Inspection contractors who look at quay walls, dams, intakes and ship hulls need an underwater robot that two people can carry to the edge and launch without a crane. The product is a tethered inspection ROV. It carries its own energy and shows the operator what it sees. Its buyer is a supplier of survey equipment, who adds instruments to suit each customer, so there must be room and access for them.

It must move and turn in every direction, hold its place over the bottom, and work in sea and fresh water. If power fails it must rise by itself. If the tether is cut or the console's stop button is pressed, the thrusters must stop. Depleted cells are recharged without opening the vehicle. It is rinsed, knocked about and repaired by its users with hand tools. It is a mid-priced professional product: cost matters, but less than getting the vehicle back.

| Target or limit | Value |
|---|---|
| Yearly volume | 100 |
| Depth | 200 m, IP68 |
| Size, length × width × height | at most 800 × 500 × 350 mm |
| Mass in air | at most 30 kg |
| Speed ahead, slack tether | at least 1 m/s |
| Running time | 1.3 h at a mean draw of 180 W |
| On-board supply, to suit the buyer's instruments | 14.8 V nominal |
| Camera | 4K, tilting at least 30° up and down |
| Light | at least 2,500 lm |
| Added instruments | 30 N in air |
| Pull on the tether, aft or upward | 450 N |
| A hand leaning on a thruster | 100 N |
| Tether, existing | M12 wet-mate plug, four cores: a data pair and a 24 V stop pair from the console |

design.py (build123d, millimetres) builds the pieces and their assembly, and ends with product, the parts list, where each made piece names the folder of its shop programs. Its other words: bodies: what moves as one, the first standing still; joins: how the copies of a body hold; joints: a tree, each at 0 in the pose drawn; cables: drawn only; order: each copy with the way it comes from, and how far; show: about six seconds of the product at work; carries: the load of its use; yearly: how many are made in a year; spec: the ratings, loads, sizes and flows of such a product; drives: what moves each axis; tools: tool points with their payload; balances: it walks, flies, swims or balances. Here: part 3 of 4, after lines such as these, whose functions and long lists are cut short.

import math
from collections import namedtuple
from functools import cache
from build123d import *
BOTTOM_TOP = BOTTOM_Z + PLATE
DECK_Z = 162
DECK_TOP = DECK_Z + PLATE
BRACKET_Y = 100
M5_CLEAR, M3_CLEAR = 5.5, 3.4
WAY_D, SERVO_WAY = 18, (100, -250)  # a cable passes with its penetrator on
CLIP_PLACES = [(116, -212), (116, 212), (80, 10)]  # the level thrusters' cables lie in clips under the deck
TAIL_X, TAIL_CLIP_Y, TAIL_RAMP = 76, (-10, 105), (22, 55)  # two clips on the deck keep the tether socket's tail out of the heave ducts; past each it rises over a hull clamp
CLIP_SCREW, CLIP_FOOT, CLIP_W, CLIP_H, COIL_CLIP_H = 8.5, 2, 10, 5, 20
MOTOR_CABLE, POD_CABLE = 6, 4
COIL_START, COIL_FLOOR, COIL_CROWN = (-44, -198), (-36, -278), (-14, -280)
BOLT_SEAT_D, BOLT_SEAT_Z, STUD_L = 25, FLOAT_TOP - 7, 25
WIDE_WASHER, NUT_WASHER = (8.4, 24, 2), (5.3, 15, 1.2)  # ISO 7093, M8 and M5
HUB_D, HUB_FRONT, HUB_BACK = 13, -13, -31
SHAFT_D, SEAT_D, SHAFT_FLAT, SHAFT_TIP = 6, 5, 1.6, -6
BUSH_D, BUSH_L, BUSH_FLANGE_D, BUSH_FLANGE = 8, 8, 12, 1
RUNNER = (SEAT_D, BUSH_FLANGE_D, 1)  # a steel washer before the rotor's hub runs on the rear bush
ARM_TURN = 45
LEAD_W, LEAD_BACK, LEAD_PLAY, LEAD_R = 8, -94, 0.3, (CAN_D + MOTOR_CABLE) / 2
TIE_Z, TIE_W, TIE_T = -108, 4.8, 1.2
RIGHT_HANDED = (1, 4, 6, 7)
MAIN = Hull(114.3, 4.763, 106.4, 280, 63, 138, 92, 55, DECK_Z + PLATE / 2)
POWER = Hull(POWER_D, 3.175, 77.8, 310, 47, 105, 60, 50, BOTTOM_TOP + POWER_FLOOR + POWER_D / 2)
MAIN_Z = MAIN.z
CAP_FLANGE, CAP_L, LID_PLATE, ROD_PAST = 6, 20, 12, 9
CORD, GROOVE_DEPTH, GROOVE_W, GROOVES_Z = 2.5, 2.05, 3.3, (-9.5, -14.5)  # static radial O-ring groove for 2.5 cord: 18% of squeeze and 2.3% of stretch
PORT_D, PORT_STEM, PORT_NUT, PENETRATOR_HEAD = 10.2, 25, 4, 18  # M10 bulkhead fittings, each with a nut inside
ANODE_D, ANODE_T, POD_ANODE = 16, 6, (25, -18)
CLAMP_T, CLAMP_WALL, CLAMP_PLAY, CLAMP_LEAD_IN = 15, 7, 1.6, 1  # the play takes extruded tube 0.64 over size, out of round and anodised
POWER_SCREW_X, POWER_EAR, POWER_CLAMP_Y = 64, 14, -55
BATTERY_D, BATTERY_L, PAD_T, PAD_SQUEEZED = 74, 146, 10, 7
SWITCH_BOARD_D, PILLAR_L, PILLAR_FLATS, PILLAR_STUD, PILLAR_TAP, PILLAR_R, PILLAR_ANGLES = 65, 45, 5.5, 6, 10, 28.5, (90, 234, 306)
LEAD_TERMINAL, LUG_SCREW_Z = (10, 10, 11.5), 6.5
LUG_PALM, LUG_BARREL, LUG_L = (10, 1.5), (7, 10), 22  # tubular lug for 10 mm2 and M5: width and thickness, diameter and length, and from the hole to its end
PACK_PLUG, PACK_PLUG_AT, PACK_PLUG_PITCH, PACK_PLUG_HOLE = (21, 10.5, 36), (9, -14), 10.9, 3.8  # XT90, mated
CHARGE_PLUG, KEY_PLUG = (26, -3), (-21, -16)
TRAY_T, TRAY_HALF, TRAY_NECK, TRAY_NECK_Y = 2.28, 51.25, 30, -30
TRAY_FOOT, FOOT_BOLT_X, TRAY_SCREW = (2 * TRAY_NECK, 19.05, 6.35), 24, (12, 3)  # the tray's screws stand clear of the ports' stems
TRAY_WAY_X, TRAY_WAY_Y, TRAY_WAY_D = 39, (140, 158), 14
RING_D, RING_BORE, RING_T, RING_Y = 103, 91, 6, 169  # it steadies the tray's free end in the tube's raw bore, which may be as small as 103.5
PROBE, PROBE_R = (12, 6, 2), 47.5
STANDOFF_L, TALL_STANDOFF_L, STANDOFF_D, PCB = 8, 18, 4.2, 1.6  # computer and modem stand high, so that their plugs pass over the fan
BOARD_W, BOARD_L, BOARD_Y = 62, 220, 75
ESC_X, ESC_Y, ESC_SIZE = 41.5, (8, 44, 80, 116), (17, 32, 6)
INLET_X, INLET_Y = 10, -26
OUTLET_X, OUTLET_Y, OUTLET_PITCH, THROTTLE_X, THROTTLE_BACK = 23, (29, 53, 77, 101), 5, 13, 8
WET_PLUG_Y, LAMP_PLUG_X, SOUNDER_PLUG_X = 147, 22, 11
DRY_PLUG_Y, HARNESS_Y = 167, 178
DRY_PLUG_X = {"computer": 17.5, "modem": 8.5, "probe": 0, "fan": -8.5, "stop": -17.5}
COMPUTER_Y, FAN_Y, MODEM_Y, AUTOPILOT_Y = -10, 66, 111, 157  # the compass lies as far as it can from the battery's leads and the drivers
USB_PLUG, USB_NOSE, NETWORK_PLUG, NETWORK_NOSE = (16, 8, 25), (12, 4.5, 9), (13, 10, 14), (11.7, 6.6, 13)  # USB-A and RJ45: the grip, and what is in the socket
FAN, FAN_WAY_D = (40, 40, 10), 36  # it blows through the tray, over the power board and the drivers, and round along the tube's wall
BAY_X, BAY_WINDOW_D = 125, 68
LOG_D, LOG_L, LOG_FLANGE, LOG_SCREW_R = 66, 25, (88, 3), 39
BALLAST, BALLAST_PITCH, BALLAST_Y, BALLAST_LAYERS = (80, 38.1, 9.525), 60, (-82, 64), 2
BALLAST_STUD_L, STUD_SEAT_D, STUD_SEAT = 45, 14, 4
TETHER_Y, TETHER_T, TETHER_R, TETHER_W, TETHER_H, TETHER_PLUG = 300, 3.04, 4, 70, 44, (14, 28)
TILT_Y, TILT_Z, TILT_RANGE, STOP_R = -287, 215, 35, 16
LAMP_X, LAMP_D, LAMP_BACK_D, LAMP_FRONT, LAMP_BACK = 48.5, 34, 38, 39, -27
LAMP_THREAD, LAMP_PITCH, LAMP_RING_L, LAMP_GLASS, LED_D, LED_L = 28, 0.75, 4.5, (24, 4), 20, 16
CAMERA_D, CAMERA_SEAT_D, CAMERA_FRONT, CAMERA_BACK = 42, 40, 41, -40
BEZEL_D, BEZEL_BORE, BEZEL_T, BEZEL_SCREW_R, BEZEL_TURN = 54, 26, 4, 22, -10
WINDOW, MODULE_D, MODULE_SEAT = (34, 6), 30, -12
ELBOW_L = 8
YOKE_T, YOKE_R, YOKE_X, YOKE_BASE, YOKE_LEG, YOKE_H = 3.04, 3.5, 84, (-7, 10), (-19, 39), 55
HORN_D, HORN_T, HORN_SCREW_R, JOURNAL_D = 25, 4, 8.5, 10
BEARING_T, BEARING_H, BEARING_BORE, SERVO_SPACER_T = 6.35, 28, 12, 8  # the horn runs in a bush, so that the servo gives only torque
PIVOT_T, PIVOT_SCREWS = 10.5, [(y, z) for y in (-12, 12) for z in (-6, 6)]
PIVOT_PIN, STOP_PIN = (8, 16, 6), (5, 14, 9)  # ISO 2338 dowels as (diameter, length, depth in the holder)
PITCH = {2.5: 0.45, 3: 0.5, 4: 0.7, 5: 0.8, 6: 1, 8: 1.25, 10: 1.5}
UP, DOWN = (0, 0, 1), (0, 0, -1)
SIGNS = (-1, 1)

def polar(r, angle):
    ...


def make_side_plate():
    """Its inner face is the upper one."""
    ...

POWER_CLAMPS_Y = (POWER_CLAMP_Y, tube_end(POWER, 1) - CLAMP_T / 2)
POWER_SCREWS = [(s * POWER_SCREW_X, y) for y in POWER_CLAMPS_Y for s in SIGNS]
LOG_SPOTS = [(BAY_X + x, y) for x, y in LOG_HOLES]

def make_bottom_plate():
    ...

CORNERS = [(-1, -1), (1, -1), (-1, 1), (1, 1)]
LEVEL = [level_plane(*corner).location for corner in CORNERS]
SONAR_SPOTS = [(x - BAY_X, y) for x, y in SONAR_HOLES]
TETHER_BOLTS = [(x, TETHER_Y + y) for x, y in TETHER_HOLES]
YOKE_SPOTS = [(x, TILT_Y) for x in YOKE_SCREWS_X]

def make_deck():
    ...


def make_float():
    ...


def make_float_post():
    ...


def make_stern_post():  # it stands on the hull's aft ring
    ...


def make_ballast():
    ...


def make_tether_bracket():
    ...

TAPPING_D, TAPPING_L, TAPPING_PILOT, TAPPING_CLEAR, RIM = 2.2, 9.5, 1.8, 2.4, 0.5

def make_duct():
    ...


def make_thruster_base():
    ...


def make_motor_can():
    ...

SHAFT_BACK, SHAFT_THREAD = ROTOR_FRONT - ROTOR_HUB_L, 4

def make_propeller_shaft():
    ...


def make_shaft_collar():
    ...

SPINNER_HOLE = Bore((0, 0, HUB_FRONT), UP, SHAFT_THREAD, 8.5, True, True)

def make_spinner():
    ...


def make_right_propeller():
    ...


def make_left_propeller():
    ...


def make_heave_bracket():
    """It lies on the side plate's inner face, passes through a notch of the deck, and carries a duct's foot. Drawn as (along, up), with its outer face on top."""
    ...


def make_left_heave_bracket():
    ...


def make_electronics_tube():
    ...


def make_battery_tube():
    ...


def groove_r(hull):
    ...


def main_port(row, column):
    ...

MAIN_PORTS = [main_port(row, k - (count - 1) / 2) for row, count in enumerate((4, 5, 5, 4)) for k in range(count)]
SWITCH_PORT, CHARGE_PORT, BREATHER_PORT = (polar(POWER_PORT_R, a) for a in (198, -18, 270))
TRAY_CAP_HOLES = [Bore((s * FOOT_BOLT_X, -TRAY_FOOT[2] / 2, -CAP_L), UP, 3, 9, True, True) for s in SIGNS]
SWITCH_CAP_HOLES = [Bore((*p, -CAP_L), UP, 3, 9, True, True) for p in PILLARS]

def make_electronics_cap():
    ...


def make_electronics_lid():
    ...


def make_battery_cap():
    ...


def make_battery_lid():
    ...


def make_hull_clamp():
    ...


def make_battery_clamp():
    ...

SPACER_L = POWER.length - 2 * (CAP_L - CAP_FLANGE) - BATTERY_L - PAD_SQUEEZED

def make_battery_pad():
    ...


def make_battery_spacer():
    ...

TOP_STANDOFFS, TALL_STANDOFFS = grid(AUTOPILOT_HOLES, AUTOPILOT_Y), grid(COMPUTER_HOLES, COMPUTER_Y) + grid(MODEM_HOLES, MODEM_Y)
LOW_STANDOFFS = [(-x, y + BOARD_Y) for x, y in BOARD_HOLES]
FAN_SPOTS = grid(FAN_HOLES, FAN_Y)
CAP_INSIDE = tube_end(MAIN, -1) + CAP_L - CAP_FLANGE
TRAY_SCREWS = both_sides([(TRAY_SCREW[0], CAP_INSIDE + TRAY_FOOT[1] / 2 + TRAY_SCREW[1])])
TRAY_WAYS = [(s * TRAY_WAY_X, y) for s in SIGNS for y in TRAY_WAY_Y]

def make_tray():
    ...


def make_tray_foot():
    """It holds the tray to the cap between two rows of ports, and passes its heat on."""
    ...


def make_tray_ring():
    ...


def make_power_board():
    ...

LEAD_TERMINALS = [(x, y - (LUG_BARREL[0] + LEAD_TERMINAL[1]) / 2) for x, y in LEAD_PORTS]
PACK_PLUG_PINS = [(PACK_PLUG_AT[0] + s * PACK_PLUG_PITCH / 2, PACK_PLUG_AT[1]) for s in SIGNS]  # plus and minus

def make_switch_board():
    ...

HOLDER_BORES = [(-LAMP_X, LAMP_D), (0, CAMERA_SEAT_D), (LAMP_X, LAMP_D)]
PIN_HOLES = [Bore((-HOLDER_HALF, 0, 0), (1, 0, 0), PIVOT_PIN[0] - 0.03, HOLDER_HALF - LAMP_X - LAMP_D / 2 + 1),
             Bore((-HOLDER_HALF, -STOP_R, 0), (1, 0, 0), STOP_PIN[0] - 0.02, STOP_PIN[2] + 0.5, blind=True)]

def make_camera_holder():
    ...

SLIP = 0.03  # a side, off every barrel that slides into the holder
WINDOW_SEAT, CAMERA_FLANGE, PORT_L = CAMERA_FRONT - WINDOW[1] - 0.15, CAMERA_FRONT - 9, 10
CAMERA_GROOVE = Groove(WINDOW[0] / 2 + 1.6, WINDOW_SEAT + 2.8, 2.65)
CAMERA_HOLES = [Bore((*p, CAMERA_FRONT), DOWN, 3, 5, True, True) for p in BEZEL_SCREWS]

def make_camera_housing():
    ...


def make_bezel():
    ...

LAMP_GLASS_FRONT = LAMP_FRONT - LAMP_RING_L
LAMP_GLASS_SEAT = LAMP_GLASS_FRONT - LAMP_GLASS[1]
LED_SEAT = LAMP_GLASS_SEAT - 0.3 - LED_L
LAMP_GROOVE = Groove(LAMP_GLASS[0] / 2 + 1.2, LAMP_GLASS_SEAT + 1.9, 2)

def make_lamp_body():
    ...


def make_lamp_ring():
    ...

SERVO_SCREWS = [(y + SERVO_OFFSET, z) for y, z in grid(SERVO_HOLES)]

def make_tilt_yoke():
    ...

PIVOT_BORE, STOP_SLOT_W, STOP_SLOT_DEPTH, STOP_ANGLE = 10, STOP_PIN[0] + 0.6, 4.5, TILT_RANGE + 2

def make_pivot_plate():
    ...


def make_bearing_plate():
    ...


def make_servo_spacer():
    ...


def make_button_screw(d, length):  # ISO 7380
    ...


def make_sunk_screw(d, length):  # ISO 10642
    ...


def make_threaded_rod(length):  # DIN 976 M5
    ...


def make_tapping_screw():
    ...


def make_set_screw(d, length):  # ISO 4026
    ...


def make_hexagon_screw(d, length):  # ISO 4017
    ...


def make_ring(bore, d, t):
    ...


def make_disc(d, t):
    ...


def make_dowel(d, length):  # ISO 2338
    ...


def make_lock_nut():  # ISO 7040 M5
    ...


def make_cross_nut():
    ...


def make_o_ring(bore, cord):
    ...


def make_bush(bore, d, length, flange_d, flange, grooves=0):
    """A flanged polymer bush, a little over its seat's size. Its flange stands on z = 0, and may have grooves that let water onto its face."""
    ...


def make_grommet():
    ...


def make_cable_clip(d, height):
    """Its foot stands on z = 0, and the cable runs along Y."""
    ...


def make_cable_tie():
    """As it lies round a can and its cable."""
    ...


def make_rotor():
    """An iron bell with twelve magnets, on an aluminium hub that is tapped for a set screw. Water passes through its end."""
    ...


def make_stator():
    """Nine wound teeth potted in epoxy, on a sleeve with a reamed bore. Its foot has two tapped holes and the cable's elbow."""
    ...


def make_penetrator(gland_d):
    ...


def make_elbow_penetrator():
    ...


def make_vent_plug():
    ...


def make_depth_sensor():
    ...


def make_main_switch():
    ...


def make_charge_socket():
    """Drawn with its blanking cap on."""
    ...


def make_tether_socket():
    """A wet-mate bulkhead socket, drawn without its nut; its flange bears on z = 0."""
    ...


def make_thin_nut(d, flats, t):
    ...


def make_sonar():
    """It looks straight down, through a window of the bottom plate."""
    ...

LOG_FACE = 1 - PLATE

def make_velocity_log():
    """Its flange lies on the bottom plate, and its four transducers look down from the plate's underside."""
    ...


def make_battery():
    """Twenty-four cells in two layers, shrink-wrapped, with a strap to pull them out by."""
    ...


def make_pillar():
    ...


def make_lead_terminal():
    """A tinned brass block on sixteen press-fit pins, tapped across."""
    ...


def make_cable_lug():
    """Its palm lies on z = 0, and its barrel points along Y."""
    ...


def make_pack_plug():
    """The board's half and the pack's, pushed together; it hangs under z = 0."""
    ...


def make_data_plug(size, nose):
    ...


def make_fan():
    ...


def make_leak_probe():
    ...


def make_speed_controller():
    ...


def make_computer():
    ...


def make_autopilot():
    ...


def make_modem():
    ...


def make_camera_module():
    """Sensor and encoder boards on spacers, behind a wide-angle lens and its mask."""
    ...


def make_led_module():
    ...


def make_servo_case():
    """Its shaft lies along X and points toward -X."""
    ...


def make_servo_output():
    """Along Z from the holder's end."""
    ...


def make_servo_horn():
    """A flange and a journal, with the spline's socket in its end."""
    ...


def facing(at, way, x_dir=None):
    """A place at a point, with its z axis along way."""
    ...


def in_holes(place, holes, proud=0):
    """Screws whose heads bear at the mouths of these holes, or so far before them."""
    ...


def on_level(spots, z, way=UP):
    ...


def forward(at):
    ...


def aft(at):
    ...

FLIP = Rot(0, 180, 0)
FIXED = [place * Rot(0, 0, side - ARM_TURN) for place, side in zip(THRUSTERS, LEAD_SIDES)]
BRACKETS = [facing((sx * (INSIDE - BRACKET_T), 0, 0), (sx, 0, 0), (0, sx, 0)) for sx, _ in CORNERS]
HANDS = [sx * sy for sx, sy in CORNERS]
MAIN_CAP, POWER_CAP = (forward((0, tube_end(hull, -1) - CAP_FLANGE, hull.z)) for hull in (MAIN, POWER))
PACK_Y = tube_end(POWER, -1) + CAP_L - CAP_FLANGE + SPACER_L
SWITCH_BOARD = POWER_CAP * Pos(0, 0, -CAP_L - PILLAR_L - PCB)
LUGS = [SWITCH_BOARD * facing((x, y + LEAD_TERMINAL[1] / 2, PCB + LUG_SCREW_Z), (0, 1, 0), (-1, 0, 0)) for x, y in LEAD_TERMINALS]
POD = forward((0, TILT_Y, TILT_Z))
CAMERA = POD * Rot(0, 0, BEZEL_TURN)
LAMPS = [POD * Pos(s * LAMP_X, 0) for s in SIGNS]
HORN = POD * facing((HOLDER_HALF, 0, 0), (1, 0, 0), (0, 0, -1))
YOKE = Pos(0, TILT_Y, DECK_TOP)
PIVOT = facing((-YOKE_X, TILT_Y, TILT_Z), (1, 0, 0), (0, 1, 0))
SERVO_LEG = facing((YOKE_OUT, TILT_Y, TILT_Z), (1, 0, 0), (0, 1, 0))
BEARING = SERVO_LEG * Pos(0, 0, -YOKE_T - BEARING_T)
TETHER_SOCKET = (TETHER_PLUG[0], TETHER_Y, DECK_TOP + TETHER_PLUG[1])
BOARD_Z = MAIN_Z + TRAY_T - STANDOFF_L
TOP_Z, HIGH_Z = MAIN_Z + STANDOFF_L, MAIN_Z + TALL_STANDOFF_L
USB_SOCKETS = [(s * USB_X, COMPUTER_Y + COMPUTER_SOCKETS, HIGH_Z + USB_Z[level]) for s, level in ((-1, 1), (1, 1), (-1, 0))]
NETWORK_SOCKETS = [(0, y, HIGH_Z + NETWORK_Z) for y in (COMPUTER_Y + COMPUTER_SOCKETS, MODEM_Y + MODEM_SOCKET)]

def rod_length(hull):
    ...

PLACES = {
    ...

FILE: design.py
    "Battery clamp": [forward((0, y + CLAMP_T / 2, POWER.z)) for y in POWER_CLAMPS_Y],
    "Battery clamp screw": on_level(POWER_SCREWS, BOTTOM_TOP + POWER_EAR),
    "Battery": [forward((0, PACK_Y, POWER.z))],
    "Battery pad": [aft((0, PACK_Y + BATTERY_L, POWER.z))],
    "Battery spacer": [forward((0, PACK_Y, POWER.z))],
    "Switch board": [SWITCH_BOARD],
    "Pillar": in_holes(POWER_CAP, SWITCH_CAP_HOLES),
    "Switch screw": in_holes(POWER_CAP, SWITCH_CAP_HOLES, PILLAR_L + PCB),
    "Lead terminal": [SWITCH_BOARD * Pos(*p, PCB) for p in LEAD_TERMINALS],
    "Cable lug": LUGS,
    "Lug screw": [lug * Pos(0, 0, LUG_PALM[1]) for lug in LUGS],
    "Pack plug": [SWITCH_BOARD * Pos(*PACK_PLUG_AT)],
    "Tray": [Pos(0, 0, MAIN_Z)],
    "Tray foot": [Pos(0, CAP_INSIDE + TRAY_FOOT[1] / 2, MAIN_Z)],
    "Tray foot screw": in_holes(MAIN_CAP, TRAY_CAP_HOLES, TRAY_FOOT[1]),
    "Tray ring": [aft((0, RING_Y, MAIN_Z))],
    "Leak probe": [MAIN_CAP * Pos(0, -PROBE_R, -CAP_L) * FLIP],
    "Tray screw": on_level(TRAY_SCREWS, MAIN_Z + TRAY_T),
    "Grommet": on_level(TRAY_WAYS, MAIN_Z),
    "Standoff": on_level(TOP_STANDOFFS, MAIN_Z) + on_level(LOW_STANDOFFS, MAIN_Z + TRAY_T, DOWN),
    "Tall standoff": on_level(TALL_STANDOFFS, MAIN_Z),
    "Board screw": on_level(TOP_STANDOFFS, TOP_Z + PCB) + on_level(TALL_STANDOFFS, HIGH_Z + PCB) + on_level(LOW_STANDOFFS, BOARD_Z - PCB, DOWN),
    "Power board": [Pos(0, BOARD_Y, BOARD_Z) * FLIP],
    "Speed controller": [Pos(s * ESC_X, y, MAIN_Z) for y in ESC_Y for s in SIGNS],
    "Computer": [Pos(0, COMPUTER_Y, HIGH_Z)],
    "USB plug": [aft(socket) for socket in USB_SOCKETS],
    "Network plug": [aft(NETWORK_SOCKETS[0]), forward(NETWORK_SOCKETS[1])],
    "Fan": [Pos(0, FAN_Y, MAIN_Z + TRAY_T)],
    "Fan screw": on_level(FAN_SPOTS, MAIN_Z + TRAY_T + FAN[2]),
    "Autopilot": [Pos(0, AUTOPILOT_Y, TOP_Z)],
    "Tether modem": [Pos(0, MODEM_Y, HIGH_Z)],
    "Sonar": [Pos(-BAY_X, 0, DECK_Z)],
    "Sonar screw": on_level(SONAR_SPOTS, DECK_TOP),
    "Velocity log": [Pos(BAY_X, 0, BOTTOM_TOP)],
    "Log screw": on_level(LOG_SPOTS, BOTTOM_TOP + LOG_FLANGE[1]),
    "Tether bracket": [Pos(0, TETHER_Y, DECK_TOP)],
    "Tether bolt": on_level(TETHER_BOLTS, DECK_Z - NUT_WASHER[2], DOWN),
    "Tether socket": [aft(TETHER_SOCKET)],
    "Socket nut": [forward(TETHER_SOCKET) * Pos(0, 0, TETHER_T)],
    "Tilt yoke": [YOKE],
    "Yoke screw": on_level(YOKE_SPOTS, DECK_TOP + YOKE_T),
    "Pivot plate": [PIVOT],
    "Pivot plate screw": [PIVOT * Pos(*p, -YOKE_T) * FLIP for p in PIVOT_SCREWS],
    "Pivot bush": [PIVOT * Pos(0, 0, PIVOT_T)],
    "Pivot pin": in_holes(POD, PIN_HOLES[:1], -PIVOT_PIN[2]),
    "Stop pin": in_holes(POD, PIN_HOLES[1:], -STOP_PIN[2]),
    "Servo case": [Pos(0, TILT_Y, TILT_Z)],
    "Servo output": [HORN],
    "Bearing plate": [BEARING],
    "Horn bush": [BEARING * FLIP],
    "Servo spacer": [SERVO_LEG],
    "Servo screw": [SERVO_LEG * Pos(*p, SERVO_SPACER_T + 2.5) for p in SERVO_SCREWS],
    "Servo horn": [HORN],
    "Horn screw": [HORN * Pos(0, s * HORN_SCREW_R, HORN_T) for s in SIGNS],
    "Camera holder": [POD],
    "Holder set screw": [POD * facing((x, -d / 2 + SLIP - 6, 0), (0, -1, 0)) for x, d in HOLDER_BORES],
    "Camera housing": [CAMERA],
    "Camera module": [POD],
    "Camera O-ring": [POD * Pos(0, 0, CAMERA_GROOVE.z)],
    "Camera window": [POD * Pos(0, 0, WINDOW_SEAT)],
    "Bezel": [CAMERA * Pos(0, 0, CAMERA_FRONT)],
    "Bezel screw": in_holes(CAMERA, CAMERA_HOLES, BEZEL_T),
    "Lamp body": LAMPS,
    "LED module": [lamp * Pos(0, 0, LED_SEAT) for lamp in LAMPS],
    "Lamp O-ring": [lamp * Pos(0, 0, LAMP_GROOVE.z) for lamp in LAMPS],
    "Lamp glass": [lamp * Pos(0, 0, LAMP_GLASS_SEAT) for lamp in LAMPS],
    "Lamp ring": [lamp * Pos(0, 0, LAMP_GLASS_FRONT) for lamp in LAMPS],
    "Elbow penetrator": [place * Pos(0, 0, z) * FLIP for place, z in ((LAMPS[0], LAMP_BACK), (LAMPS[1], LAMP_BACK), (POD, CAMERA_BACK))],
}


def placed(name, piece):
    return [place * piece for place in PLACES[name]]


if __name__ == "__main__":
    m3x8, m3x12, m3x20 = (make_button_screw(3, length) for length in (8, 12, 20))
    m5x25, m5x30, m5x35 = (make_button_screw(5, length) for length in (25, 30, 35))
    assembly = Compound(children=[
        *placed("Side plate", make_side_plate()),  # Side plate
        *placed("Bottom plate", make_bottom_plate()),  # Bottom plate
        *placed("Deck", make_deck()),  # Deck
        *placed("Cross nut", make_cross_nut()),  # Cross nut
        *placed("Frame screw", m5x35),  # Frame screw
        *placed("Float", make_float()),  # Float
        *placed("Float post", make_float_post()),  # Float post
        *placed("Post screw", m5x25),  # Post screw
        *placed("Stern post", make_stern_post()),  # Stern post
        *placed("Post stud", make_threaded_rod(STUD_L)),  # Post stud
        *placed("Float washer", make_ring(*WIDE_WASHER)),  # Float washer
        *placed("Float bolt", make_hexagon_screw(8, 20)),  # Float bolt
        *placed("Ballast", make_ballast()),  # Ballast
        *placed("Ballast screw", make_hexagon_screw(5, BALLAST_STUD_L)),  # Ballast screw
        *placed("Ballast nut", make_lock_nut()),  # Ballast nut
        *placed("Duct", make_duct()),  # Duct

        *placed("Thruster base", make_thruster_base()),  # Thruster base
        *placed("Motor can", make_motor_can()),  # Motor can
        *placed("Stator", make_stator()),  # Stator
        *placed("Shaft bush", make_bush(SHAFT_D + 0.03, BUSH_D, BUSH_L, BUSH_FLANGE_D, BUSH_FLANGE, 3)),  # Shaft bush
        *placed("Duct screw", make_tapping_screw()),  # Duct screw
        *placed("Can screw", make_tapping_screw()),  # Can screw
        *placed("Stator screw", m3x8),  # Stator screw
        *placed("Cable tie", make_cable_tie()),  # Cable tie
        *placed("Rotor", make_rotor()),  # Rotor
        *placed("Rotor set screw", make_set_screw(3, 4)),  # Rotor set screw
        *placed("Thrust washer", make_ring(*RUNNER)),  # Thrust washer
        *placed("Propeller shaft", make_propeller_shaft()),  # Propeller shaft
        *placed("Shaft collar", make_shaft_collar()),  # Shaft collar
        *placed("Spinner", make_spinner()),  # Spinner
        *placed("Right-hand propeller", make_right_propeller()),  # Right-hand propeller
        *placed("Left-hand propeller", make_left_propeller()),  # Left-hand propeller
        *placed("Foot screw", make_button_screw(5, 16)),  # Foot screw
        *placed("Heave bracket", make_heave_bracket()),  # Heave bracket
        *placed("Left-hand heave bracket", make_left_heave_bracket()),  # Left-hand heave bracket
        *placed("Sunk foot screw", make_sunk_screw(5, 10)),  # Sunk foot screw
        *placed("Bracket screw", m5x30),  # Bracket screw
        *placed("Bracket nut", make_lock_nut()),  # Bracket nut
        *placed("Cable clip", make_cable_clip(MOTOR_CABLE, CLIP_H)),  # Cable clip
        *placed("Coil clip", make_cable_clip(POD_CABLE, COIL_CLIP_H)),  # Coil clip
        *placed("Clip screw", m3x8),  # Clip screw
        *placed("Electronics tube", make_electronics_tube()),  # Electronics tube
        *placed("Electronics cap", make_electronics_cap()),  # Electronics cap
        *placed("Electronics lid", make_electronics_lid()),  # Electronics lid
        *placed("Electronics O-ring", make_o_ring(2 * groove_r(MAIN), CORD)),  # Electronics O-ring
        *placed("Electronics tie rod", make_threaded_rod(rod_length(MAIN))),  # Electronics tie rod
        *placed("Battery tube", make_battery_tube()),  # Battery tube
        *placed("Battery cap", make_battery_cap()),  # Battery cap
        *placed("Battery lid", make_battery_lid()),  # Battery lid
        *placed("Battery O-ring", make_o_ring(2 * groove_r(POWER), CORD)),  # Battery O-ring
        *placed("Battery tie rod", make_threaded_rod(rod_length(POWER))),  # Battery tie rod
        *placed("Rod nut", make_lock_nut()),  # Rod nut
        *placed("Penetrator", make_penetrator(13)),  # Penetrator
        *placed("Power penetrator", make_penetrator(14)),  # Power penetrator
        *placed("Depth sensor", make_depth_sensor()),  # Depth sensor
        *placed("Vent plug", make_vent_plug()),  # Vent plug
        *placed("Main switch", make_main_switch()),  # Main switch
        *placed("Charge socket", make_charge_socket()),  # Charge socket
        *placed("Port nut", make_thin_nut(10, 14, PORT_NUT)),  # Port nut
        *placed("Anode", make_ring(M3_CLEAR, ANODE_D, ANODE_T)),  # Anode
        *placed("Anode screw", m3x12),  # Anode screw
        *placed("Hull clamp", make_hull_clamp()),  # Hull clamp
        *placed("Hull bolt", m5x35),  # Hull bolt
        *placed("Nut washer", make_ring(*NUT_WASHER)),  # Nut washer
        *placed("Lock nut", make_lock_nut()),  # Lock nut
        *placed("Battery clamp", make_battery_clamp()),  # Battery clamp
        *placed("Battery clamp screw", m5x25),  # Battery clamp screw
        *placed("Battery", make_battery()),  # Battery
        *placed("Battery pad", make_battery_pad()),  # Battery pad
        *placed("Battery spacer", make_battery_spacer()),  # Battery spacer
        *placed("Switch board", make_switch_board()),  # Switch board
        *placed("Pillar", make_pillar()),  # Pillar
        *placed("Switch screw", m3x8),  # Switch screw
        *placed("Lead terminal", make_lead_terminal()),  # Lead terminal
        *placed("Cable lug", make_cable_lug()),  # Cable lug
        *placed("Lug screw", make_button_screw(5, 10)),  # Lug screw
        *placed("Pack plug", make_pack_plug()),  # Pack plug
        *placed("Tray", make_tray()),  # Tray
        *placed("Tray foot", make_tray_foot()),  # Tray foot
        *placed("Tray foot screw", make_button_screw(3, 25)),  # Tray foot screw
        *placed("Tray ring", make_tray_ring()),  # Tray ring
        *placed("Leak probe", make_leak_probe()),  # Leak probe
        *placed("Tray screw", m3x8),  # Tray screw
        *placed("Grommet", make_grommet()),  # Grommet
        *placed("Standoff", make_ring(2.5, STANDOFF_D, STANDOFF_L)),  # Standoff
        *placed("Tall standoff", make_ring(2.5, STANDOFF_D, TALL_STANDOFF_L)),  # Tall standoff
        *placed("Board screw", make_button_screw(2.5, 6)),  # Board screw
        *placed("Power board", make_power_board()),  # Power board
        *placed("Speed controller", make_speed_controller()),  # Speed controller
        *placed("Computer", make_computer()),  # Computer
        *placed("USB plug", make_data_plug(USB_PLUG, USB_NOSE)),  # USB plug
        *placed("Network plug", make_data_plug(NETWORK_PLUG, NETWORK_NOSE)),  # Network plug
        *placed("Fan", make_fan()),  # Fan
        *placed("Fan screw", make_button_screw(3, 14)),  # Fan screw
        *placed("Autopilot", make_autopilot()),  # Autopilot
        *placed("Tether modem", make_modem()),  # Tether modem
        *placed("Sonar", make_sonar()),  # Sonar
        *placed("Sonar screw", m3x20),  # Sonar screw
        *placed("Velocity log", make_velocity_log()),  # Velocity log
        *placed("Log screw", m3x12),  # Log screw
        *placed("Tether bracket", make_tether_bracket()),  # Tether bracket
        *placed("Tether bolt", m5x25),  # Tether bolt
        *placed("Tether socket", make_tether_socket()),  # Tether socket
        *placed("Socket nut", make_thin_nut(12, 19, 6)),  # Socket nut
        *placed("Tilt yoke", make_tilt_yoke()),  # Tilt yoke
        *placed("Yoke screw", m3x12),  # Yoke screw
        *placed("Pivot plate", make_pivot_plate()),  # Pivot plate
        *placed("Pivot plate screw", m3x8),  # Pivot plate screw
        *placed("Pivot bush", make_bush(PIVOT_PIN[0] + 0.06, PIVOT_BORE, 10, 15, 1)),  # Pivot bush
        *placed("Pivot pin", make_dowel(*PIVOT_PIN[:2])),  # Pivot pin
        *placed("Stop pin", make_dowel(*STOP_PIN[:2])),  # Stop pin
        *placed("Servo case", make_servo_case()),  # Servo case
        *placed("Servo output", make_servo_output()),  # Servo output
        *placed("Bearing plate", make_bearing_plate()),  # Bearing plate
        *placed("Horn bush", make_bush(JOURNAL_D + 0.06, BEARING_BORE, 7, 18, 1)),  # Horn bush
        *placed("Servo spacer", make_servo_spacer()),  # Servo spacer
        *placed("Servo screw", m3x20),  # Servo screw
        *placed("Servo horn", make_servo_horn()),  # Servo horn
        *placed("Horn screw", make_sunk_screw(3, 10)),  # Horn screw
        *placed("Camera holder", make_camera_holder()),  # Camera holder
        *placed("Holder set screw", make_set_screw(5, 6)),  # Holder set screw
        *placed("Camera housing", make_camera_housing()),  # Camera housing
        *placed("Camera module", make_camera_module()),  # Camera module
        *placed("Camera O-ring", make_o_ring(WINDOW[0], 2)),  # Camera O-ring
        *placed("Camera window", make_disc(*WINDOW)),  # Camera window
        *placed("Bezel", make_bezel()),  # Bezel
        *placed("Bezel screw", m3x8),  # Bezel screw
        *placed("Lamp body", make_lamp_body()),  # Lamp body
        *placed("LED module", make_led_module()),  # LED module
        *placed("Lamp O-ring", make_o_ring(LAMP_GLASS[0], 1.5)),  # Lamp O-ring
        *placed("Lamp glass", make_disc(*LAMP_GLASS)),  # Lamp glass
        *placed("Lamp ring", make_lamp_ring()),  # Lamp ring
        *placed("Elbow penetrator", make_elbow_penetrator()),  # Elbow penetrator
    ])


# ================================================================ cables
CORES = ((-1, "black plastic"), (1, "red plastic"))


def lead(d, corners, bend, finish="black rubber", start="frame", body="frame"):
    """A cable along straight runs between corners, each rounded to the radius bend where there is room."""
    spots = [Vector(c) for c in corners]
    ways = [(b - a).normalized() for a, b in zip(spots, spots[1:])]
    runs = [(b - a).length for a, b in zip(spots, spots[1:])]
    wants = [0, *(bend * math.tan(math.radians(a.get_angle(b)) / 2) for a, b in zip(ways, ways[1:])), 0]
    path = [(spots[0], ways[0])]
    for k in range(1, len(ways)):
        reach = wants[k] and wants[k] * min(1, runs[k - 1] / (wants[k - 1] + wants[k]), runs[k] / (wants[k] + wants[k + 1]))
        path += [(spots[k] - ways[k - 1] * reach, ways[k - 1]), (spots[k] + ways[k] * reach, ways[k])]
    path.append((spots[-1], ways[-1]))
    path = [p for p, q in zip(path, path[1:]) if (p[0] - q[0]).length > 1.5] + path[-1:]
    return {"d": d, "finish": finish,
            "through": [[body if k else start, [round(v, 1) for v in at], [round(v, 3) for v in way]] for k, (at, way) in enumerate(path)]}


def port(row, column):
    """The inner end of a penetrator in the electronics hull, where the jacket of its cable ends and the cores go on."""
    x, z = main_port(row, column)
    return x, CAP_INSIDE + PORT_STEM - CAP_L, MAIN_Z + z


def line_with(point, y):
    return point[0], y, point[2]


BOARD_FACE = BOARD_Z - PCB
ESC_FACE = MAIN_Z - ESC_SIZE[2]
CLIPPED = DECK_Z - CLIP_H


def in_clip(spot, z, way):
    """Both ends of a clip that a cable passes along X."""
    return [(spot[0] + k * way * CLIP_W / 2, spot[1], z) for k in SIGNS]


def along_can(n, run):
    """From the elbow of the nth stator through its tie, and so much further."""
    return [(FIXED[n] * Pos(*polar(LEAD_R, ARM_TURN), z)).position for z in (LEAD_BACK, TIE_Z - TIE_W, TIE_Z - TIE_W - run)]


def thruster_cables(s):
    """The four motors of one side. The stern's heave cable is tied to the level one, which lies in the clips."""
    def at(x, y, z):
        return s * x, y, z

    def curl(sy):
        (x, y), tied = CLIP_PLACES[sy > 0], along_can(CORNERS.index((s, sy)), 23)
        return [*tied, (tied[-1].X, tied[-1].Y, CLIPPED), at(x + 20, y, CLIPPED), *in_clip((s * x, y), CLIPPED, -s), at(74, y, CLIPPED)]

    def tail(sy):
        return along_can(len(LEVEL) + CORNERS.index((s, sy)), 34)

    def along_deck(z):
        x, y = CLIP_PLACES[2]
        return [at(x, y + 20, z), at(x, y - 20, z)]

    def to_controller(start, y, lane):
        """Along the tube's wall, under the controllers that come before."""
        x, z = polar(49, -lane)
        return lead(4, [start, line_with(start, -56), at(x, -14, MAIN_Z + z), at(x, y - 32, MAIN_Z + z), at(46.5, y - 14, 155), at(46.5, y - 8, ESC_FACE)], 14, "blue plastic")

    bow_heave, stern_level, bow_level, stern_heave = port(1, 2 * s), port(2, 2 * s), port(2, s), port(3, 1.5 * s)
    return [lead(MOTOR_CABLE, [*curl(-1), line_with(bow_level, -160), bow_level], 20),
            lead(MOTOR_CABLE, [*curl(1), at(74, 172, 143), at(80, 70, 143), *along_deck(CLIPPED), at(80, -50, 145), at(80, -130, 145), line_with(stern_level, -130), stern_level], 20),
            lead(MOTOR_CABLE, [*tail(-1), at(66, -152, 110), at(40, -152, 148), line_with(bow_heave, -152), bow_heave], 20),
            lead(MOTOR_CABLE, [*tail(1), at(84, 110, 110), at(80, 70, 135), *along_deck(CLIPPED - 8), at(76, -50, 136), at(76, -131, 136), line_with(stern_heave, -131), stern_heave], 20),
            lead(4, [bow_heave, line_with(bow_heave, -59), at(ESC_X, -42, MAIN_Z - 3.5), at(ESC_X, ESC_Y[0] - ESC_SIZE[1] / 2, MAIN_Z - 3.5)], 14, "blue plastic"),
            *(to_controller(*way) for way in zip((stern_level, bow_level, stern_heave), ESC_Y[1:], (22, 29, 36))),
            *(wire for ys in zip(ESC_Y, OUTLET_Y) for wire in controller_leads(s, *ys))]


def controller_leads(s, start, y):
    """Plus and minus from an XT30 outlet, and the throttle pair from the plug beside it."""
    wires = ((2.4, OUTLET_X, y, 151, "red plastic"), (2.4, OUTLET_X, y - OUTLET_PITCH, 151, "black plastic"), (1.5, THROTTLE_X, y - THROTTLE_BACK, 143, "white plastic"))
    return [lead(d, [(s * (ESC_X - 2), start + 10 - 5 * k, ESC_FACE), (s * (ESC_X - 2), start + 10 - 5 * k, z), (s * x, end, z), (s * x, end, BOARD_FACE)], 9, colour)
            for k, (d, x, end, z, colour) in enumerate(wires)]


def to_board(way, offset, high, low, plug):
    """From the height high down through a grommet of the tray, across at the height low, and up into a plug of the power board."""
    x, y = (a + b for a, b in zip(TRAY_WAYS[way], offset))
    return [(x, y, high), (x, y, low), (*plug, low), (*plug, BOARD_FACE)]


def pod_cables(s):
    """A lamp's cable hangs in a bight under the deck, so that the pod can tilt."""
    inner, x, y = port(1, s), s * LAMP_X, TILT_Y - LAMP_BACK + ELBOW_L
    return [lead(POD_CABLE, [(x, y, TILT_Z - 10), (x, y, 116), (s * 36, -222, 116), (s * 24, -186, inner[2]), line_with(inner, -150), inner], 15, start="camera"),
            lead(2.5, [inner, line_with(inner, -58), (s * 34, -46, 182), (s * 42, -20, 181), *to_board(1 + s, (2 * s, 2), 181, 151, (s * LAMP_PLUG_X, WET_PLUG_Y))], 8, "red plastic"),
            *(lead(1.2, [(x + k, y, TILT_Z - 10), (x + k, y, TILT_Z), (x + k, TILT_Y - LED_SEAT, TILT_Z)], 4, colour, "camera", "camera") for k, colour in CORES)]


def usb_tail(n):
    return line_with(USB_SOCKETS[n], USB_SOCKETS[n][1] + USB_PLUG[2])


def sounder_cables(s):
    """The sonar's on one side and the velocity log's on the other: up through the deck, and inside to the computer and the power board."""
    inner, top = port(0, 1.5 * s), DECK_TOP + 6 if s < 0 else BOTTOM_TOP + LOG_FACE + LOG_L + 8
    plug = usb_tail(s > 0)
    return [lead(4, [(s * BAY_X, 0, top), (s * BAY_X, 0, 196), (s * 82, -34, 196), (s * 82, -134, 196), line_with(inner, -134), inner], 14),
            lead(2, [inner, line_with(inner, -56), (s * 34, -40, plug[2]), (s * 34, plug[1] + 10, plug[2]), line_with(plug, plug[1] + 10), plug], 8, "white plastic"),
            lead(2, [inner, line_with(inner, -58), (s * 38, -36, 188), *to_board(1 + s, (-2 * s, -2), 188, 145, (s * SOUNDER_PLUG_X, WET_PLUG_Y))], 8, "red plastic")]


def pigtail(pin, r, colour, ease=19, sweep=70):
    """One of the pack's two leads, coiled in the spacer, so that cap and board come clear of the tube with the plug still in."""
    room, angle, pack = SPACER_L - PILLAR_L - PCB - PACK_PLUG[2], math.degrees(math.atan2(pin[1], pin[0])), forward((0, PACK_Y, POWER.z))
    coil = Helix(room - 2 * ease, room - 2 * ease, r).moved(pack * Pos(0, 0, ease) * Rot(0, 0, angle - sweep))
    start, end = (((pack * Pos(*p)).position, (0, -1, 0)) for p in (polar(r, angle - 2 * sweep), (*pin, room)))
    path = [start, *((coil @ (k / 8), coil % (k / 8)) for k in range(9)), end]
    return {"d": 5, "finish": colour, "through": [["frame", [round(v, 1) for v in at], [round(v, 3) for v in way]] for at, way in path]}


def battery_cables(s):
    """The loop outside lets the battery's cap be drawn until the pack's plug can be pulled."""
    inner, colour = port(3, s / 2), "red rubber" if s < 0 else "black rubber"
    start = tuple((LUGS[s > 0] * Pos(0, LUG_L, LUG_BARREL[0] / 2)).position)
    return [lead(7, [start, line_with(start, -205), line_with(inner, -205), inner], 27), pigtail(PACK_PLUG_PINS[s > 0], 21 + 3 * s, colour),
            lead(5, [inner, (s * INLET_X, INLET_Y, inner[2]), (s * INLET_X, INLET_Y, BOARD_FACE)], 18, colour)]


def cap_wires(d, port_at, plug_at, pitch):
    """The two wires from a fitting in the battery's cap to their plug on the switch board."""
    top = PCB + PILLAR_L + CAP_L - PORT_STEM
    way = [(*port_at, top), (*port_at, top - 6), (*plug_at, top - 24), (*plug_at, PCB)]
    return [lead(d, [(SWITCH_BOARD * Pos(x + k * pitch[0] / 2, y + k * pitch[1] / 2, z)).position for x, y, z in way], 10, colour) for k, colour in CORES]


def other_cables():
    camera, tether, depth, servo = port(0, -0.5), port(0, 0.5), port(1, 0), port(2, 0)
    tail, plug, usb = TILT_Y - CAMERA_BACK + ELBOW_L, line_with(TETHER_SOCKET, TETHER_Y - 16), usb_tail(2)
    high, low = DECK_Z - COIL_CLIP_H, BOTTOM_TOP + COIL_CLIP_H
    fore, back = ([(TAIL_X, y + s * run, z) for run, z in zip(TAIL_RAMP, (DECK_TOP + CLIP_H, plug[2]))] for s, y in zip(SIGNS, TAIL_CLIP_Y))
    dry, probe = {name: (x, DRY_PLUG_Y) for name, x in DRY_PLUG_X.items()}, (0, CAP_INSIDE + PROBE[2], MAIN_Z - PROBE_R)
    fan = [(-FAN[0] / 2, FAN_Y, 176), (-33.5, FAN_Y, 176), (-33.5, 150, 176), *to_board(1, (3, 0), 177, 151, dry["fan"])]
    return [
        lead(POD_CABLE, [(0, tail, TILT_Z - 10), (0, tail, 122), (-18, COIL_START[1], high), *in_clip(COIL_START, high, -1), (-68, COIL_START[1], high), (-66, -232, 108), (-84, -272, low),
                         *in_clip(COIL_FLOOR, low, 1), (18, COIL_FLOOR[1], low + 14), (27, COIL_CROWN[1], high - 16), *in_clip(COIL_CROWN, high, -1), (-62, COIL_CROWN[1], high - 6), (-56, -228, 130),
                         (-16, -208, 174), line_with(camera, -172), camera], 54, start="camera"),
        lead(POD_CABLE, [(104, -260, TILT_Z - 10), (*SERVO_WAY, 180), (*SERVO_WAY, 152), (62, -226, 150), (12, -222, 152), line_with(servo, -176), servo], 14),
        lead(6, [tether, line_with(tether, -150), (TAIL_X, -150, plug[2]), *fore[::-1], *back, (TAIL_X, 226, plug[2]), line_with(plug, 256), plug], 30, "yellow rubber"),
        lead(2.5, [camera, line_with(camera, -56), (-9, -34, 208), (-9, usb[1] + 12, 208), line_with(usb, usb[1] + 12), usb], 9, "blue plastic"),
        lead(2, [depth, line_with(depth, -56), (0, -44, 212), (0, AUTOPILOT_Y + 17, 212), (0, AUTOPILOT_Y + 17, TOP_Z + 7)], 8, "white plastic"),
        lead(2, [servo, line_with(servo, -58), (0, -40, 130), (0, WET_PLUG_Y, 130), (0, WET_PLUG_Y, BOARD_FACE)], 8, "orange plastic"),
        lead(2.5, [tether, line_with(tether, -56), (10, -34, 208), (3, MODEM_Y + 16, 208), (3, MODEM_Y + 16, HIGH_Z + 11)], 10, "yellow plastic"),
        lead(1.5, [tether, line_with(tether, -58), (5, -40, 215), (5, 100, 215), (-24, 146, 206), *to_board(1, (0, -3), 194, 141, dry["stop"])], 8, "yellow plastic"),
        lead(2.5, [line_with(socket, socket[1] - s * NETWORK_PLUG[2]) for s, socket in zip(SIGNS, NETWORK_SOCKETS)], 10, "blue plastic"),
        lead(2, [(7, AUTOPILOT_Y - 17, TOP_Z + 7), (7, AUTOPILOT_Y - 17, 204), (24, 100, 207), (24, COMPUTER_Y + 15, 207), (24, COMPUTER_Y + 15, HIGH_Z + 9)], 8, "white plastic"),
        lead(3, [(-17, AUTOPILOT_Y + 4, TOP_Z + 7), (-17, AUTOPILOT_Y + 4, 193), *to_board(1, (-1, 2.5), 193, 138, (0, HARNESS_Y))], 10, "grey plastic"),
        lead(2.5, [(25, COMPUTER_Y - 20, HIGH_Z + 9), (25, COMPUTER_Y - 20, 208), (32, COMPUTER_Y + 16, 193), *to_board(3, (0, 2), 193, 139, dry["computer"])], 8, "red plastic"),
        lead(2, [(16, MODEM_Y, HIGH_Z + 6), (16, MODEM_Y, 201), (26, TRAY_WAY_Y[1] - 6, 190), *to_board(3, (0, -2), 185, 145, dry["modem"])], 7, "red plastic"),
        *(lead(1, [tuple(v + k / 2 for v in p) for p in fan], 6, colour) for k, colour in CORES),
        lead(1.5, [probe, line_with(probe, -56), (0, -40, 124), (*dry["probe"], 124), (*dry["probe"], BOARD_FACE)], 8, "green plastic"),
        *(lead(1.2, [(k, tail, TILT_Z - 10), (k, tail, TILT_Z), (k, TILT_Y - MODULE_SEAT, TILT_Z)], 4, colour, "camera", "camera") for k, colour in CORES),
        *cap_wires(1.5, SWITCH_PORT, KEY_PLUG, (-2, 0)), *cap_wires(2.4, CHARGE_PORT, CHARGE_PLUG, (0, OUTLET_PITCH)),
    ]


# ================================================================ order of assembly
def copy(name, *numbers):
    return [f"{name}-{n}" for n in numbers or range(1, len(PLACES[name]) + 1)]


def way_of(place, sign=1):
    return [round(sign * v, 4) + 0 for v in place.z_axis.direction]


def put(names, way, travel):
    return {"put": names, "from": list(way), "travel": travel}


def fit(name, numbers=(), travel=40, sign=1):
    """Puts copies in along their own axes; those that come from the same side share a step."""
    steps = {}
    for n in numbers or range(1, len(PLACES[name]) + 1):
        steps.setdefault(tuple(way_of(PLACES[name][n - 1], sign)), []).append(f"{name}-{n}")
    return [put(names, way, travel) for way, names in steps.items()]


def first(*names):
    return {"put": list(names)}


def group(name, *steps):
    return {"group": name, "steps": list(steps)}


def share(n, count):
    return range(count * (n - 1) + 1, count * n + 1)


def propeller_of(n):
    hand = [k for k in range(1, 9) if (k in RIGHT_HANDED) == (n in RIGHT_HANDED)]
    return f"{'Right' if n in RIGHT_HANDED else 'Left'}-hand propeller-{hand.index(n) + 1}"


def thruster_steps(n):
    ahead, behind = way_of(FIXED[n - 1]), way_of(FIXED[n - 1], -1)
    return [
        group(f"rotor {n}", first(f"Propeller shaft-{n}"), put([f"Thrust washer-{n}"], behind, 15), put([f"Rotor-{n}"], behind, 45), *fit("Rotor set screw", [n], 8)),
        group(f"thruster {n}", first(f"Thruster base-{n}"), *fit("Shaft bush", share(n, 2), 20), put([f"Stator-{n}"], behind, 40), *fit("Stator screw", share(n, 2), 60),
              put([f"@rotor {n}"], behind, 125), *fit("Shaft collar", [n]), put([propeller_of(n)], ahead, 40), *fit("Spinner", [n], 20), *fit("Duct", [n], 60),
              *fit("Duct screw", share(n, 4), 12), put([f"Motor can-{n}"], behind, 60), *fit("Can screw", share(n, 4), 12), {"put": [f"Cable tie-{n}"], "in_place": "tied"}),
    ]


def bracket_of(n):
    """That of the heave thruster at the nth corner."""
    return f"{'Heave' if HANDS[n - 1] > 0 else 'Left-hand heave'} bracket-{HANDS[:n].count(HANDS[n - 1])}"


def hull_steps():
    fore, back = (0, -1, 0), (0, 1, 0)
    ports = len(MAIN_PORTS)
    return [
        *(group(f"{name} rod {n}", first(f"{name} tie rod-{n}"), *fit("Rod nut", [skip + 3 - n], 35, -1)) for name, skip in (("Electronics", 0), ("Battery", 6)) for n in (1, 2)),
        group("tray", first("Tray-1"), *fit("Standoff", travel=12, sign=-1), *fit("Tall standoff", travel=22, sign=-1), *fit("Grommet", travel=10), put(copy("Speed controller"), DOWN, 20),
              put(["Power board-1"], DOWN, 20), put(["Computer-1", "Fan-1", "Autopilot-1", "Tether modem-1"], UP, 30), *fit("Board screw", travel=15), *fit("Fan screw", travel=20),
              *fit("Network plug", travel=15), *fit("Tray ring", travel=20)),
        group("electronics", first("Electronics cap-1"), put(copy("Electronics O-ring", 1, 2), back, 20), *fit("Penetrator", travel=30), *fit("Power penetrator", (1, 2), 30), *fit("Depth sensor", travel=30),
              *fit("Port nut", range(1, ports + 1), 8), *fit("Leak probe", travel=8), put(["Tray foot-1"], back, 15), *fit("Tray foot screw", travel=30),
              put(["@tray"], back, 30), *fit("Tray screw", travel=12), put(["Hull clamp-1"], back, 290),
              *(put([f"@Electronics rod {n}"], back, 35) for n in (1, 2)), *fit("Rod nut", (3, 4), 12), put(["Hull clamp-2"], back, 45)),
        group("electronics lid", first("Electronics lid-1"), put(copy("Electronics O-ring", 3, 4), fore, 20), *fit("Vent plug", [1], 30), *fit("Port nut", [ports + 6], 18),
              *fit("Anode", [1], 10), *fit("Anode screw", [1], 15)),
        group("switch board", first("Switch board-1"), *fit("Lead terminal", travel=10), *fit("Pack plug", travel=10, sign=-1)),
        group("battery cap", first("Battery cap-1"), put(copy("Battery O-ring", 1, 2), back, 20), *fit("Power penetrator", (3, 4), 30), *fit("Main switch", travel=30),
              *fit("Charge socket", travel=30), *fit("Vent plug", [2], 30), *fit("Port nut", range(ports + 1, ports + 6), 8), *fit("Pillar", travel=12), put(["@switch board"], back, 30),
              *fit("Switch screw", travel=12), *fit("Cable lug", travel=5), *fit("Lug screw", travel=15)),
        group("pack", first("Battery-1"), *fit("Battery pad", travel=20)),
        group("battery hull", first("Battery lid-1"), put(copy("Battery O-ring", 3, 4), fore, 20), *fit("Anode", [2], 10), *fit("Anode screw", [2], 15), put(["Battery clamp-2"], fore, 20),
              *(put([f"@Battery rod {n}"], fore, 35) for n in (1, 2)), *fit("Rod nut", (9, 10), 12), put(["Battery clamp-1"], fore, 80), put(["Battery tube-1"], fore, 330),
              put(["@pack"], fore, 320), put(["Battery spacer-1"], fore, 165), put(["@battery cap"], fore, 115), *fit("Rod nut", (11, 12), 12)),
    ]


def pod_steps():
    fore, back, left, right = (0, -1, 0), (0, 1, 0), (-1, 0, 0), (1, 0, 0)
    lamps = [group(f"lamp {n}", first(f"Lamp body-{n}"), *fit("Elbow penetrator", [n], 15), *fit("LED module", [n], 30), *fit("Lamp O-ring", [n], 12),
                   *fit("Lamp glass", [n], 12), *fit("Lamp ring", [n], 10)) for n in (1, 2)]
    return [
        *lamps,
        group("camera", first("Camera housing-1"), *fit("Elbow penetrator", [3], 15), *fit("Camera module", travel=60), *fit("Camera O-ring", travel=10),
              *fit("Camera window", travel=12), *fit("Bezel", travel=10), *fit("Bezel screw", travel=12)),
        group("pod", first("Camera holder-1"), *fit("Pivot pin", travel=12), *fit("Stop pin", travel=12), *fit("Servo horn", travel=10), *fit("Horn screw", travel=12), put(["@lamp 1"], back, 60),
              put(["@lamp 2"], back, 60), put(["@camera"], fore, 75), *fit("Holder set screw", travel=15), *fit("Anode", [3], 10), *fit("Anode screw", [3], 15)),
        group("pivot", first("Pivot plate-1"), *fit("Pivot bush", travel=15)),
        group("bearing", first("Bearing plate-1"), *fit("Horn bush", travel=15)),
        group("pod and pivot", first("@pod"), put(["@pivot"], left, 12), put(["@bearing"], right, 12)),
    ], [
        *fit("Tilt yoke", travel=20), *fit("Yoke screw", travel=15), put(["@pod and pivot"], UP, 70), *fit("Pivot plate screw", travel=12),
        *fit("Servo spacer", travel=10), put(["Servo case-1", "Servo output-1"], right, 25), *fit("Servo screw", travel=25),
    ]


def assembly_order():
    """Every unit is mounted and wired to the open tray before the tube slides over it. For service only the float, the tether bracket and the lid's two nuts come off."""
    pod_groups, pod_onto_deck = pod_steps()
    heave = [group(f"heave thruster {n}", first(f"@thruster {n + 4}"), put([bracket_of(n)], way_of(BRACKETS[n - 1]), 10), *fit("Sunk foot screw", share(n, 4), 15)) for n in range(1, 5)]
    in_brackets = [n for n, place in enumerate(PLACES["Frame screw"], 1) if round(abs(place.position.Y)) == BRACKET_Y]
    through_window = [{"put": copy("Bracket nut", *share(k, 2)), "path": [[-15 * sx, 0, 0], [0, -60 * sy, 0], [70 * sx, 0, 0]]} for k, (sx, sy) in enumerate(sorted(CORNERS), 1)]

    def plain(*numbers):
        return fit("Frame screw", [n for n in numbers if n not in in_brackets])

    return [
        *(step for n in range(1, 9) for step in thruster_steps(n)), *heave, *hull_steps(), *pod_groups,
        group("deck", first("Deck-1"), *fit("Cross nut", range(9, 25), 15), put(["@electronics"], UP, 90), *fit("Hull bolt"), *fit("Nut washer", travel=15),
              *fit("Lock nut", range(1, 5), 12), *fit("Tether bolt", travel=30), *fit("Cable clip", travel=10), *fit("Coil clip", (1, 2), 10), *fit("Clip screw", (*range(1, 9), 10, 11), 15),
              *fit("Float post", travel=10), *fit("Post screw", travel=30), *fit("Post stud", travel=20), *fit("Stern post", travel=20), put(["Sonar-1"], DOWN, 25), *fit("Sonar screw", travel=25),
              *(put([f"@thruster {n}"], DOWN, 30) for n in range(1, 5)), *fit("Foot screw", travel=25), *pod_onto_deck),
        group("tether bracket", first("Tether bracket-1"), *fit("Tether socket", travel=20), *fit("Socket nut", travel=20)),
        first("Bottom plate-1"), *fit("Cross nut", range(1, 9), 15), *fit("Ballast screw", travel=50),
        *(step for k in range(1, BALLAST_LAYERS + 1) for step in fit("Ballast", share(k, 4), 40)), *fit("Ballast nut", travel=25), *fit("Coil clip", [3], 10), *fit("Clip screw", [9], 15),
        *fit("Velocity log", travel=30), *fit("Log screw", travel=15), put(["@battery hull"], UP, 60), *fit("Battery clamp screw", travel=30),
        put(["Side plate-1"], (-1, 0, 0), 30), *plain(*range(1, 5)), {"put": ["@deck"], "path": [[30, 0, 0], [0, 0, 280]]}, *plain(*range(9, 17)),
        put(["Side plate-2"], (1, 0, 0), 30), *plain(*range(5, 9), *range(17, 25)),
        *(put([f"@heave thruster {n}"], UP, 235) for n in range(1, 5)), *fit("Frame screw", in_brackets), *fit("Bracket screw", travel=35), *through_window,
        *fit("USB plug", travel=12), put(["Electronics tube-1"], (0, 1, 0), 300), put(["@electronics lid"], (0, 1, 0), 25), *fit("Rod nut", (5, 6), 12),
        put(["@tether bracket"], UP, 20), *fit("Lock nut", range(5, 9), 12),
        put(["Float-1"], UP, 170), *fit("Float washer", travel=15), *fit("Float bolt", travel=25),
    ]


# ================================================================ product
def made(folder, material, finish, **more):
    return {"folder": folder, "material": material, "finish": finish, **more}


def unit(name, finish, grams, **more):
    return {"bought": name, "finish": finish, "grams": grams, **more}


def a4(name):
    return {"bought": name, "material": "stainless steel 316", "finish": "stainless steel"}


def thread(male, d, z0, z1, pitch=None, at=(0, 0)):
    return {"male": male, "d": d, "pitch": pitch or PITCH[d], "from": [*at, z0], "to": [*at, z1]}


def rubber(name):
    return {"bought": name, "material": "rubber NBR", "finish": "black rubber"}


ALU, SHEET_ALU, STEEL, ACETAL, FILLED = "aluminium 6061-T6", "aluminium 5052-H32", "stainless steel 316", "acetal (POM)", "PBT-GF30"
BLACK, ANODISED, BRIGHT = "#1c1a1a plastic", "#1e1c1c anodised aluminium", "stainless steel"
PORT_THREAD = [thread(True, 10, 0, -PORT_STEM)]
SERVO = "sealed underwater servo 5 V 2 N m, 300 m, 250:1 spur gears, with potentiometer"
MOTOR = "frameless brushless outrunner motor 14.8 V 200 W, 300 rpm/V, potted 28 x 22 stator and coated rotor, to run flooded"
ROTORS = [f"{side} {end} {kind} propeller" for kind in ("level", "heave") for end in ("bow", "stern") for side in ("starboard", "port")]
POD_PIECES = ["Camera holder", "Holder set screw", "Camera housing", "Camera module", "Camera O-ring", "Camera window", "Bezel", "Bezel screw", "Lamp body", "LED module",
              "Lamp O-ring", "Lamp glass", "Lamp ring", "Elbow penetrator", "Servo horn", "Horn screw", "Servo output", "Pivot pin", "Stop pin"]


def run(level, heave, tilt):
    """Turns of the propellers since the start, counted ahead and upward, and the camera's angle downward."""
    turns = {name: 360 * (level if n < 5 else heave) * (1 if n in RIGHT_HANDED else -1) * (-1 if n in (3, 4) else 1) for n, name in enumerate(ROTORS, 1)}
    return {**turns, "camera tilt": tilt}


product = {
    "name": "Underwater inspection ROV with eight thrusters",
    "yearly": 100,
    "pieces": {
        "Side plate": made("side_plate", "HDPE", BLACK),
        "Bottom plate": made("bottom_plate", "HDPE", BLACK),
        "Deck": made("deck", "HDPE", BLACK),
        "Float": made("float", "foam", "#e0a62e gloss plastic"),
        "Float post": made("float_post", ACETAL, "white plastic"),
        "Stern post": made("stern_post", ACETAL, "white plastic"),
        "Ballast": made("ballast", STEEL, "#1c1a1a paint"),
        "Duct": made("duct", ALU, ANODISED),
        "Thruster base": made("thruster_base", FILLED, BLACK),
        "Motor can": made("motor_can", ALU, ANODISED),
        "Propeller shaft": made("propeller_shaft", STEEL, BRIGHT, threads=[thread(True, SHAFT_THREAD, SHAFT_TIP, HUB_FRONT - 1)]),
        "Shaft collar": made("shaft_collar", STEEL, BRIGHT),
        "Spinner": made("spinner", STEEL, BRIGHT, threads=[thread(False, SHAFT_THREAD, HUB_FRONT, HUB_FRONT + SPINNER_HOLE.depth)]),
        "Right-hand propeller": made("right_propeller", FILLED, BLACK),
        "Left-hand propeller": made("left_propeller", FILLED, BLACK),
        "Heave bracket": made("heave_bracket", ALU, ANODISED),
        "Left-hand heave bracket": made("left_heave_bracket", ALU, ANODISED),
        "Electronics tube": made("electronics_tube", ALU, ANODISED),
        "Electronics cap": made("electronics_cap", ALU, ANODISED),
        "Electronics lid": made("electronics_lid", ALU, ANODISED),
        "Battery tube": made("battery_tube", ALU, ANODISED),
        "Battery cap": made("battery_cap", ALU, ANODISED),
        "Battery lid": made("battery_lid", ALU, ANODISED),

        "Hull clamp": made("hull_clamp", ACETAL, BLACK),
        "Battery clamp": made("battery_clamp", ACETAL, BLACK),
        "Battery pad": made("battery_pad", "foam", "dark grey foam"),
        "Battery spacer": made("battery_spacer", "PVC", "grey plastic"),
        "Tray foot": made("tray_foot", ALU, "aluminium"),
        "Tray": made("tray", SHEET_ALU, "aluminium"),
        "Tray ring": made("tray_ring", ACETAL, BLACK),
        "Power board": made("power_board", "FR4", "green plastic"),
        "Switch board": made("switch_board", "FR4", "green plastic"),
        "Tether bracket": made("tether_bracket", STEEL, BRIGHT),
        "Tilt yoke": made("tilt_yoke", SHEET_ALU, ANODISED),
        "Pivot plate": made("pivot_plate", ALU, "aluminium"),
        "Bearing plate": made("bearing_plate", ALU, ANODISED),
        "Servo spacer": made("servo_spacer", ACETAL, BLACK),
        "Camera holder": made("camera_holder", ALU, ANODISED),
        "Camera housing": made("camera_housing", ALU, ANODISED),
        "Bezel": made("bezel", ALU, ANODISED),
        "Lamp body": made("lamp_body", ALU, ANODISED, threads=[thread(False, LAMP_THREAD, LAMP_FRONT, LAMP_GLASS_FRONT + 1, LAMP_PITCH)]),
        "Lamp ring": made("lamp_ring", ALU, "aluminium", threads=[thread(True, LAMP_THREAD, 0, LAMP_RING_L, LAMP_PITCH)]),
        # Screws and set screws in metal threads are fitted with thread locker, which also keeps the sea out of the aluminium; nuts and cross nuts have a nylon insert
        **{name: a4("ISO7380 M5x35") for name in ("Frame screw", "Hull bolt")},
        **{name: a4("ISO7380 M5x25") for name in ("Post screw", "Battery clamp screw", "Tether bolt")},
        **{name: a4("ISO7380 M3x8") for name in ("Stator screw", "Tray screw", "Pivot plate screw", "Bezel screw", "Clip screw", "Switch screw")},
        **{name: a4("ISO7380 M3x12") for name in ("Anode screw", "Yoke screw", "Log screw")},
        **{name: a4("ISO7380 M3x20") for name in ("Sonar screw", "Servo screw")},
        **{name: a4(f"TAPPING {TAPPING_D}x{TAPPING_L}") for name in ("Duct screw", "Can screw")},
        "Bracket screw": a4("ISO7380 M5x30"),
        "Ballast screw": a4(f"ISO4017 M5x{BALLAST_STUD_L}"),
        "Foot screw": a4("ISO7380 M5x16"),
        "Sunk foot screw": a4("ISO10642 M5x10"),
        "Horn screw": a4("ISO10642 M3x10"),
        "Fan screw": a4("ISO7380 M3x14"),
        "Tray foot screw": a4("ISO7380 M3x25"),
        "Lug screw": a4("ISO7380 M5x10"),
        "Post stud": a4(f"ROD M5x{STUD_L}"),
        "Electronics tie rod": a4(f"ROD M5x{rod_length(MAIN)}"),
        "Battery tie rod": a4(f"ROD M5x{rod_length(POWER)}"),
        "Board screw": a4("ISO7380 M2.5x6"),
        **{name: a4("ISO7040 M5") for name in ("Lock nut", "Bracket nut", "Rod nut", "Ballast nut")},
        "Float bolt": a4("ISO4017 M8x20"),
        "Holder set screw": a4("ISO4026 M5x6"),
        "Rotor set screw": a4("ISO4026 M3x4"),
        "Pivot pin": a4("ISO2338 8x16"),
        "Stop pin": a4("ISO2338 5x14"),
        "Standoff": {"bought": "STANDOFF M2.5x8"},  # self-clinching: its head and groove are pressed flush into the tray
        "Tall standoff": {"bought": f"STANDOFF M2.5x{TALL_STANDOFF_L}"},
        "Pillar": unit("hexagon spacer M3 x 45, male and female, nickel-plated brass", "nickel", 9, material="brass C360",
                       threads=[thread(True, 3, 0, -PILLAR_STUD), thread(False, 3, PILLAR_L, PILLAR_L - PILLAR_TAP)]),
        "Lead terminal": unit("right-angle press-fit screw terminal M5, 16 pins, 180 A, tinned brass", "tin", 8,
                              threads=[{"male": False, "d": 5, "pitch": PITCH[5], "from": [0, LEAD_TERMINAL[1] / 2, LUG_SCREW_Z], "to": [0, -LEAD_TERMINAL[1] / 2, LUG_SCREW_Z]}]),
        "Cable lug": unit("tubular crimp cable lug 10 mm2, M5, tinned copper", "tin", 4, material="copper"),
        "Pack plug": unit("XT90 connector pair, 90 A, keyed, one half for a board", "yellow plastic", 15),
        "USB plug": unit("USB-A plug, to solder on a cable", BLACK, 4),
        "Network plug": unit("RJ45 plug of a patch lead", "blue plastic", 2),
        "Float washer": unit("wide washer ISO 7093 M8, A4", BRIGHT, 6, material=STEEL),
        "Nut washer": unit("wide washer ISO 7093 M5, A4", BRIGHT, 1.5, material=STEEL),
        "Cable clip": unit("snap-in cable clip for 6 mm, screwed, black nylon", BLACK, 0.8, material="PA6"),
        "Coil clip": unit("snap-in stand-off cable clip for 4 mm, 20 high, screwed, black nylon", BLACK, 1.4, material="PA6"),
        "Cable tie": unit("cable tie 4.8 x 200, black weatherproof nylon", BLACK, 1.2, material="PA6"),
        "Cross nut": unit("cross dowel lock nut M5 with nylon patch, 10 x 10, A4", BRIGHT, 5, material=STEEL, threads=[{"male": False, "d": 5, "pitch": 0.8, "from": [-5, 0, 0], "to": [5, 0, 0]}]),
        "Electronics O-ring": rubber("ORING 100x2.5"),  # drawn as stretched onto its groove
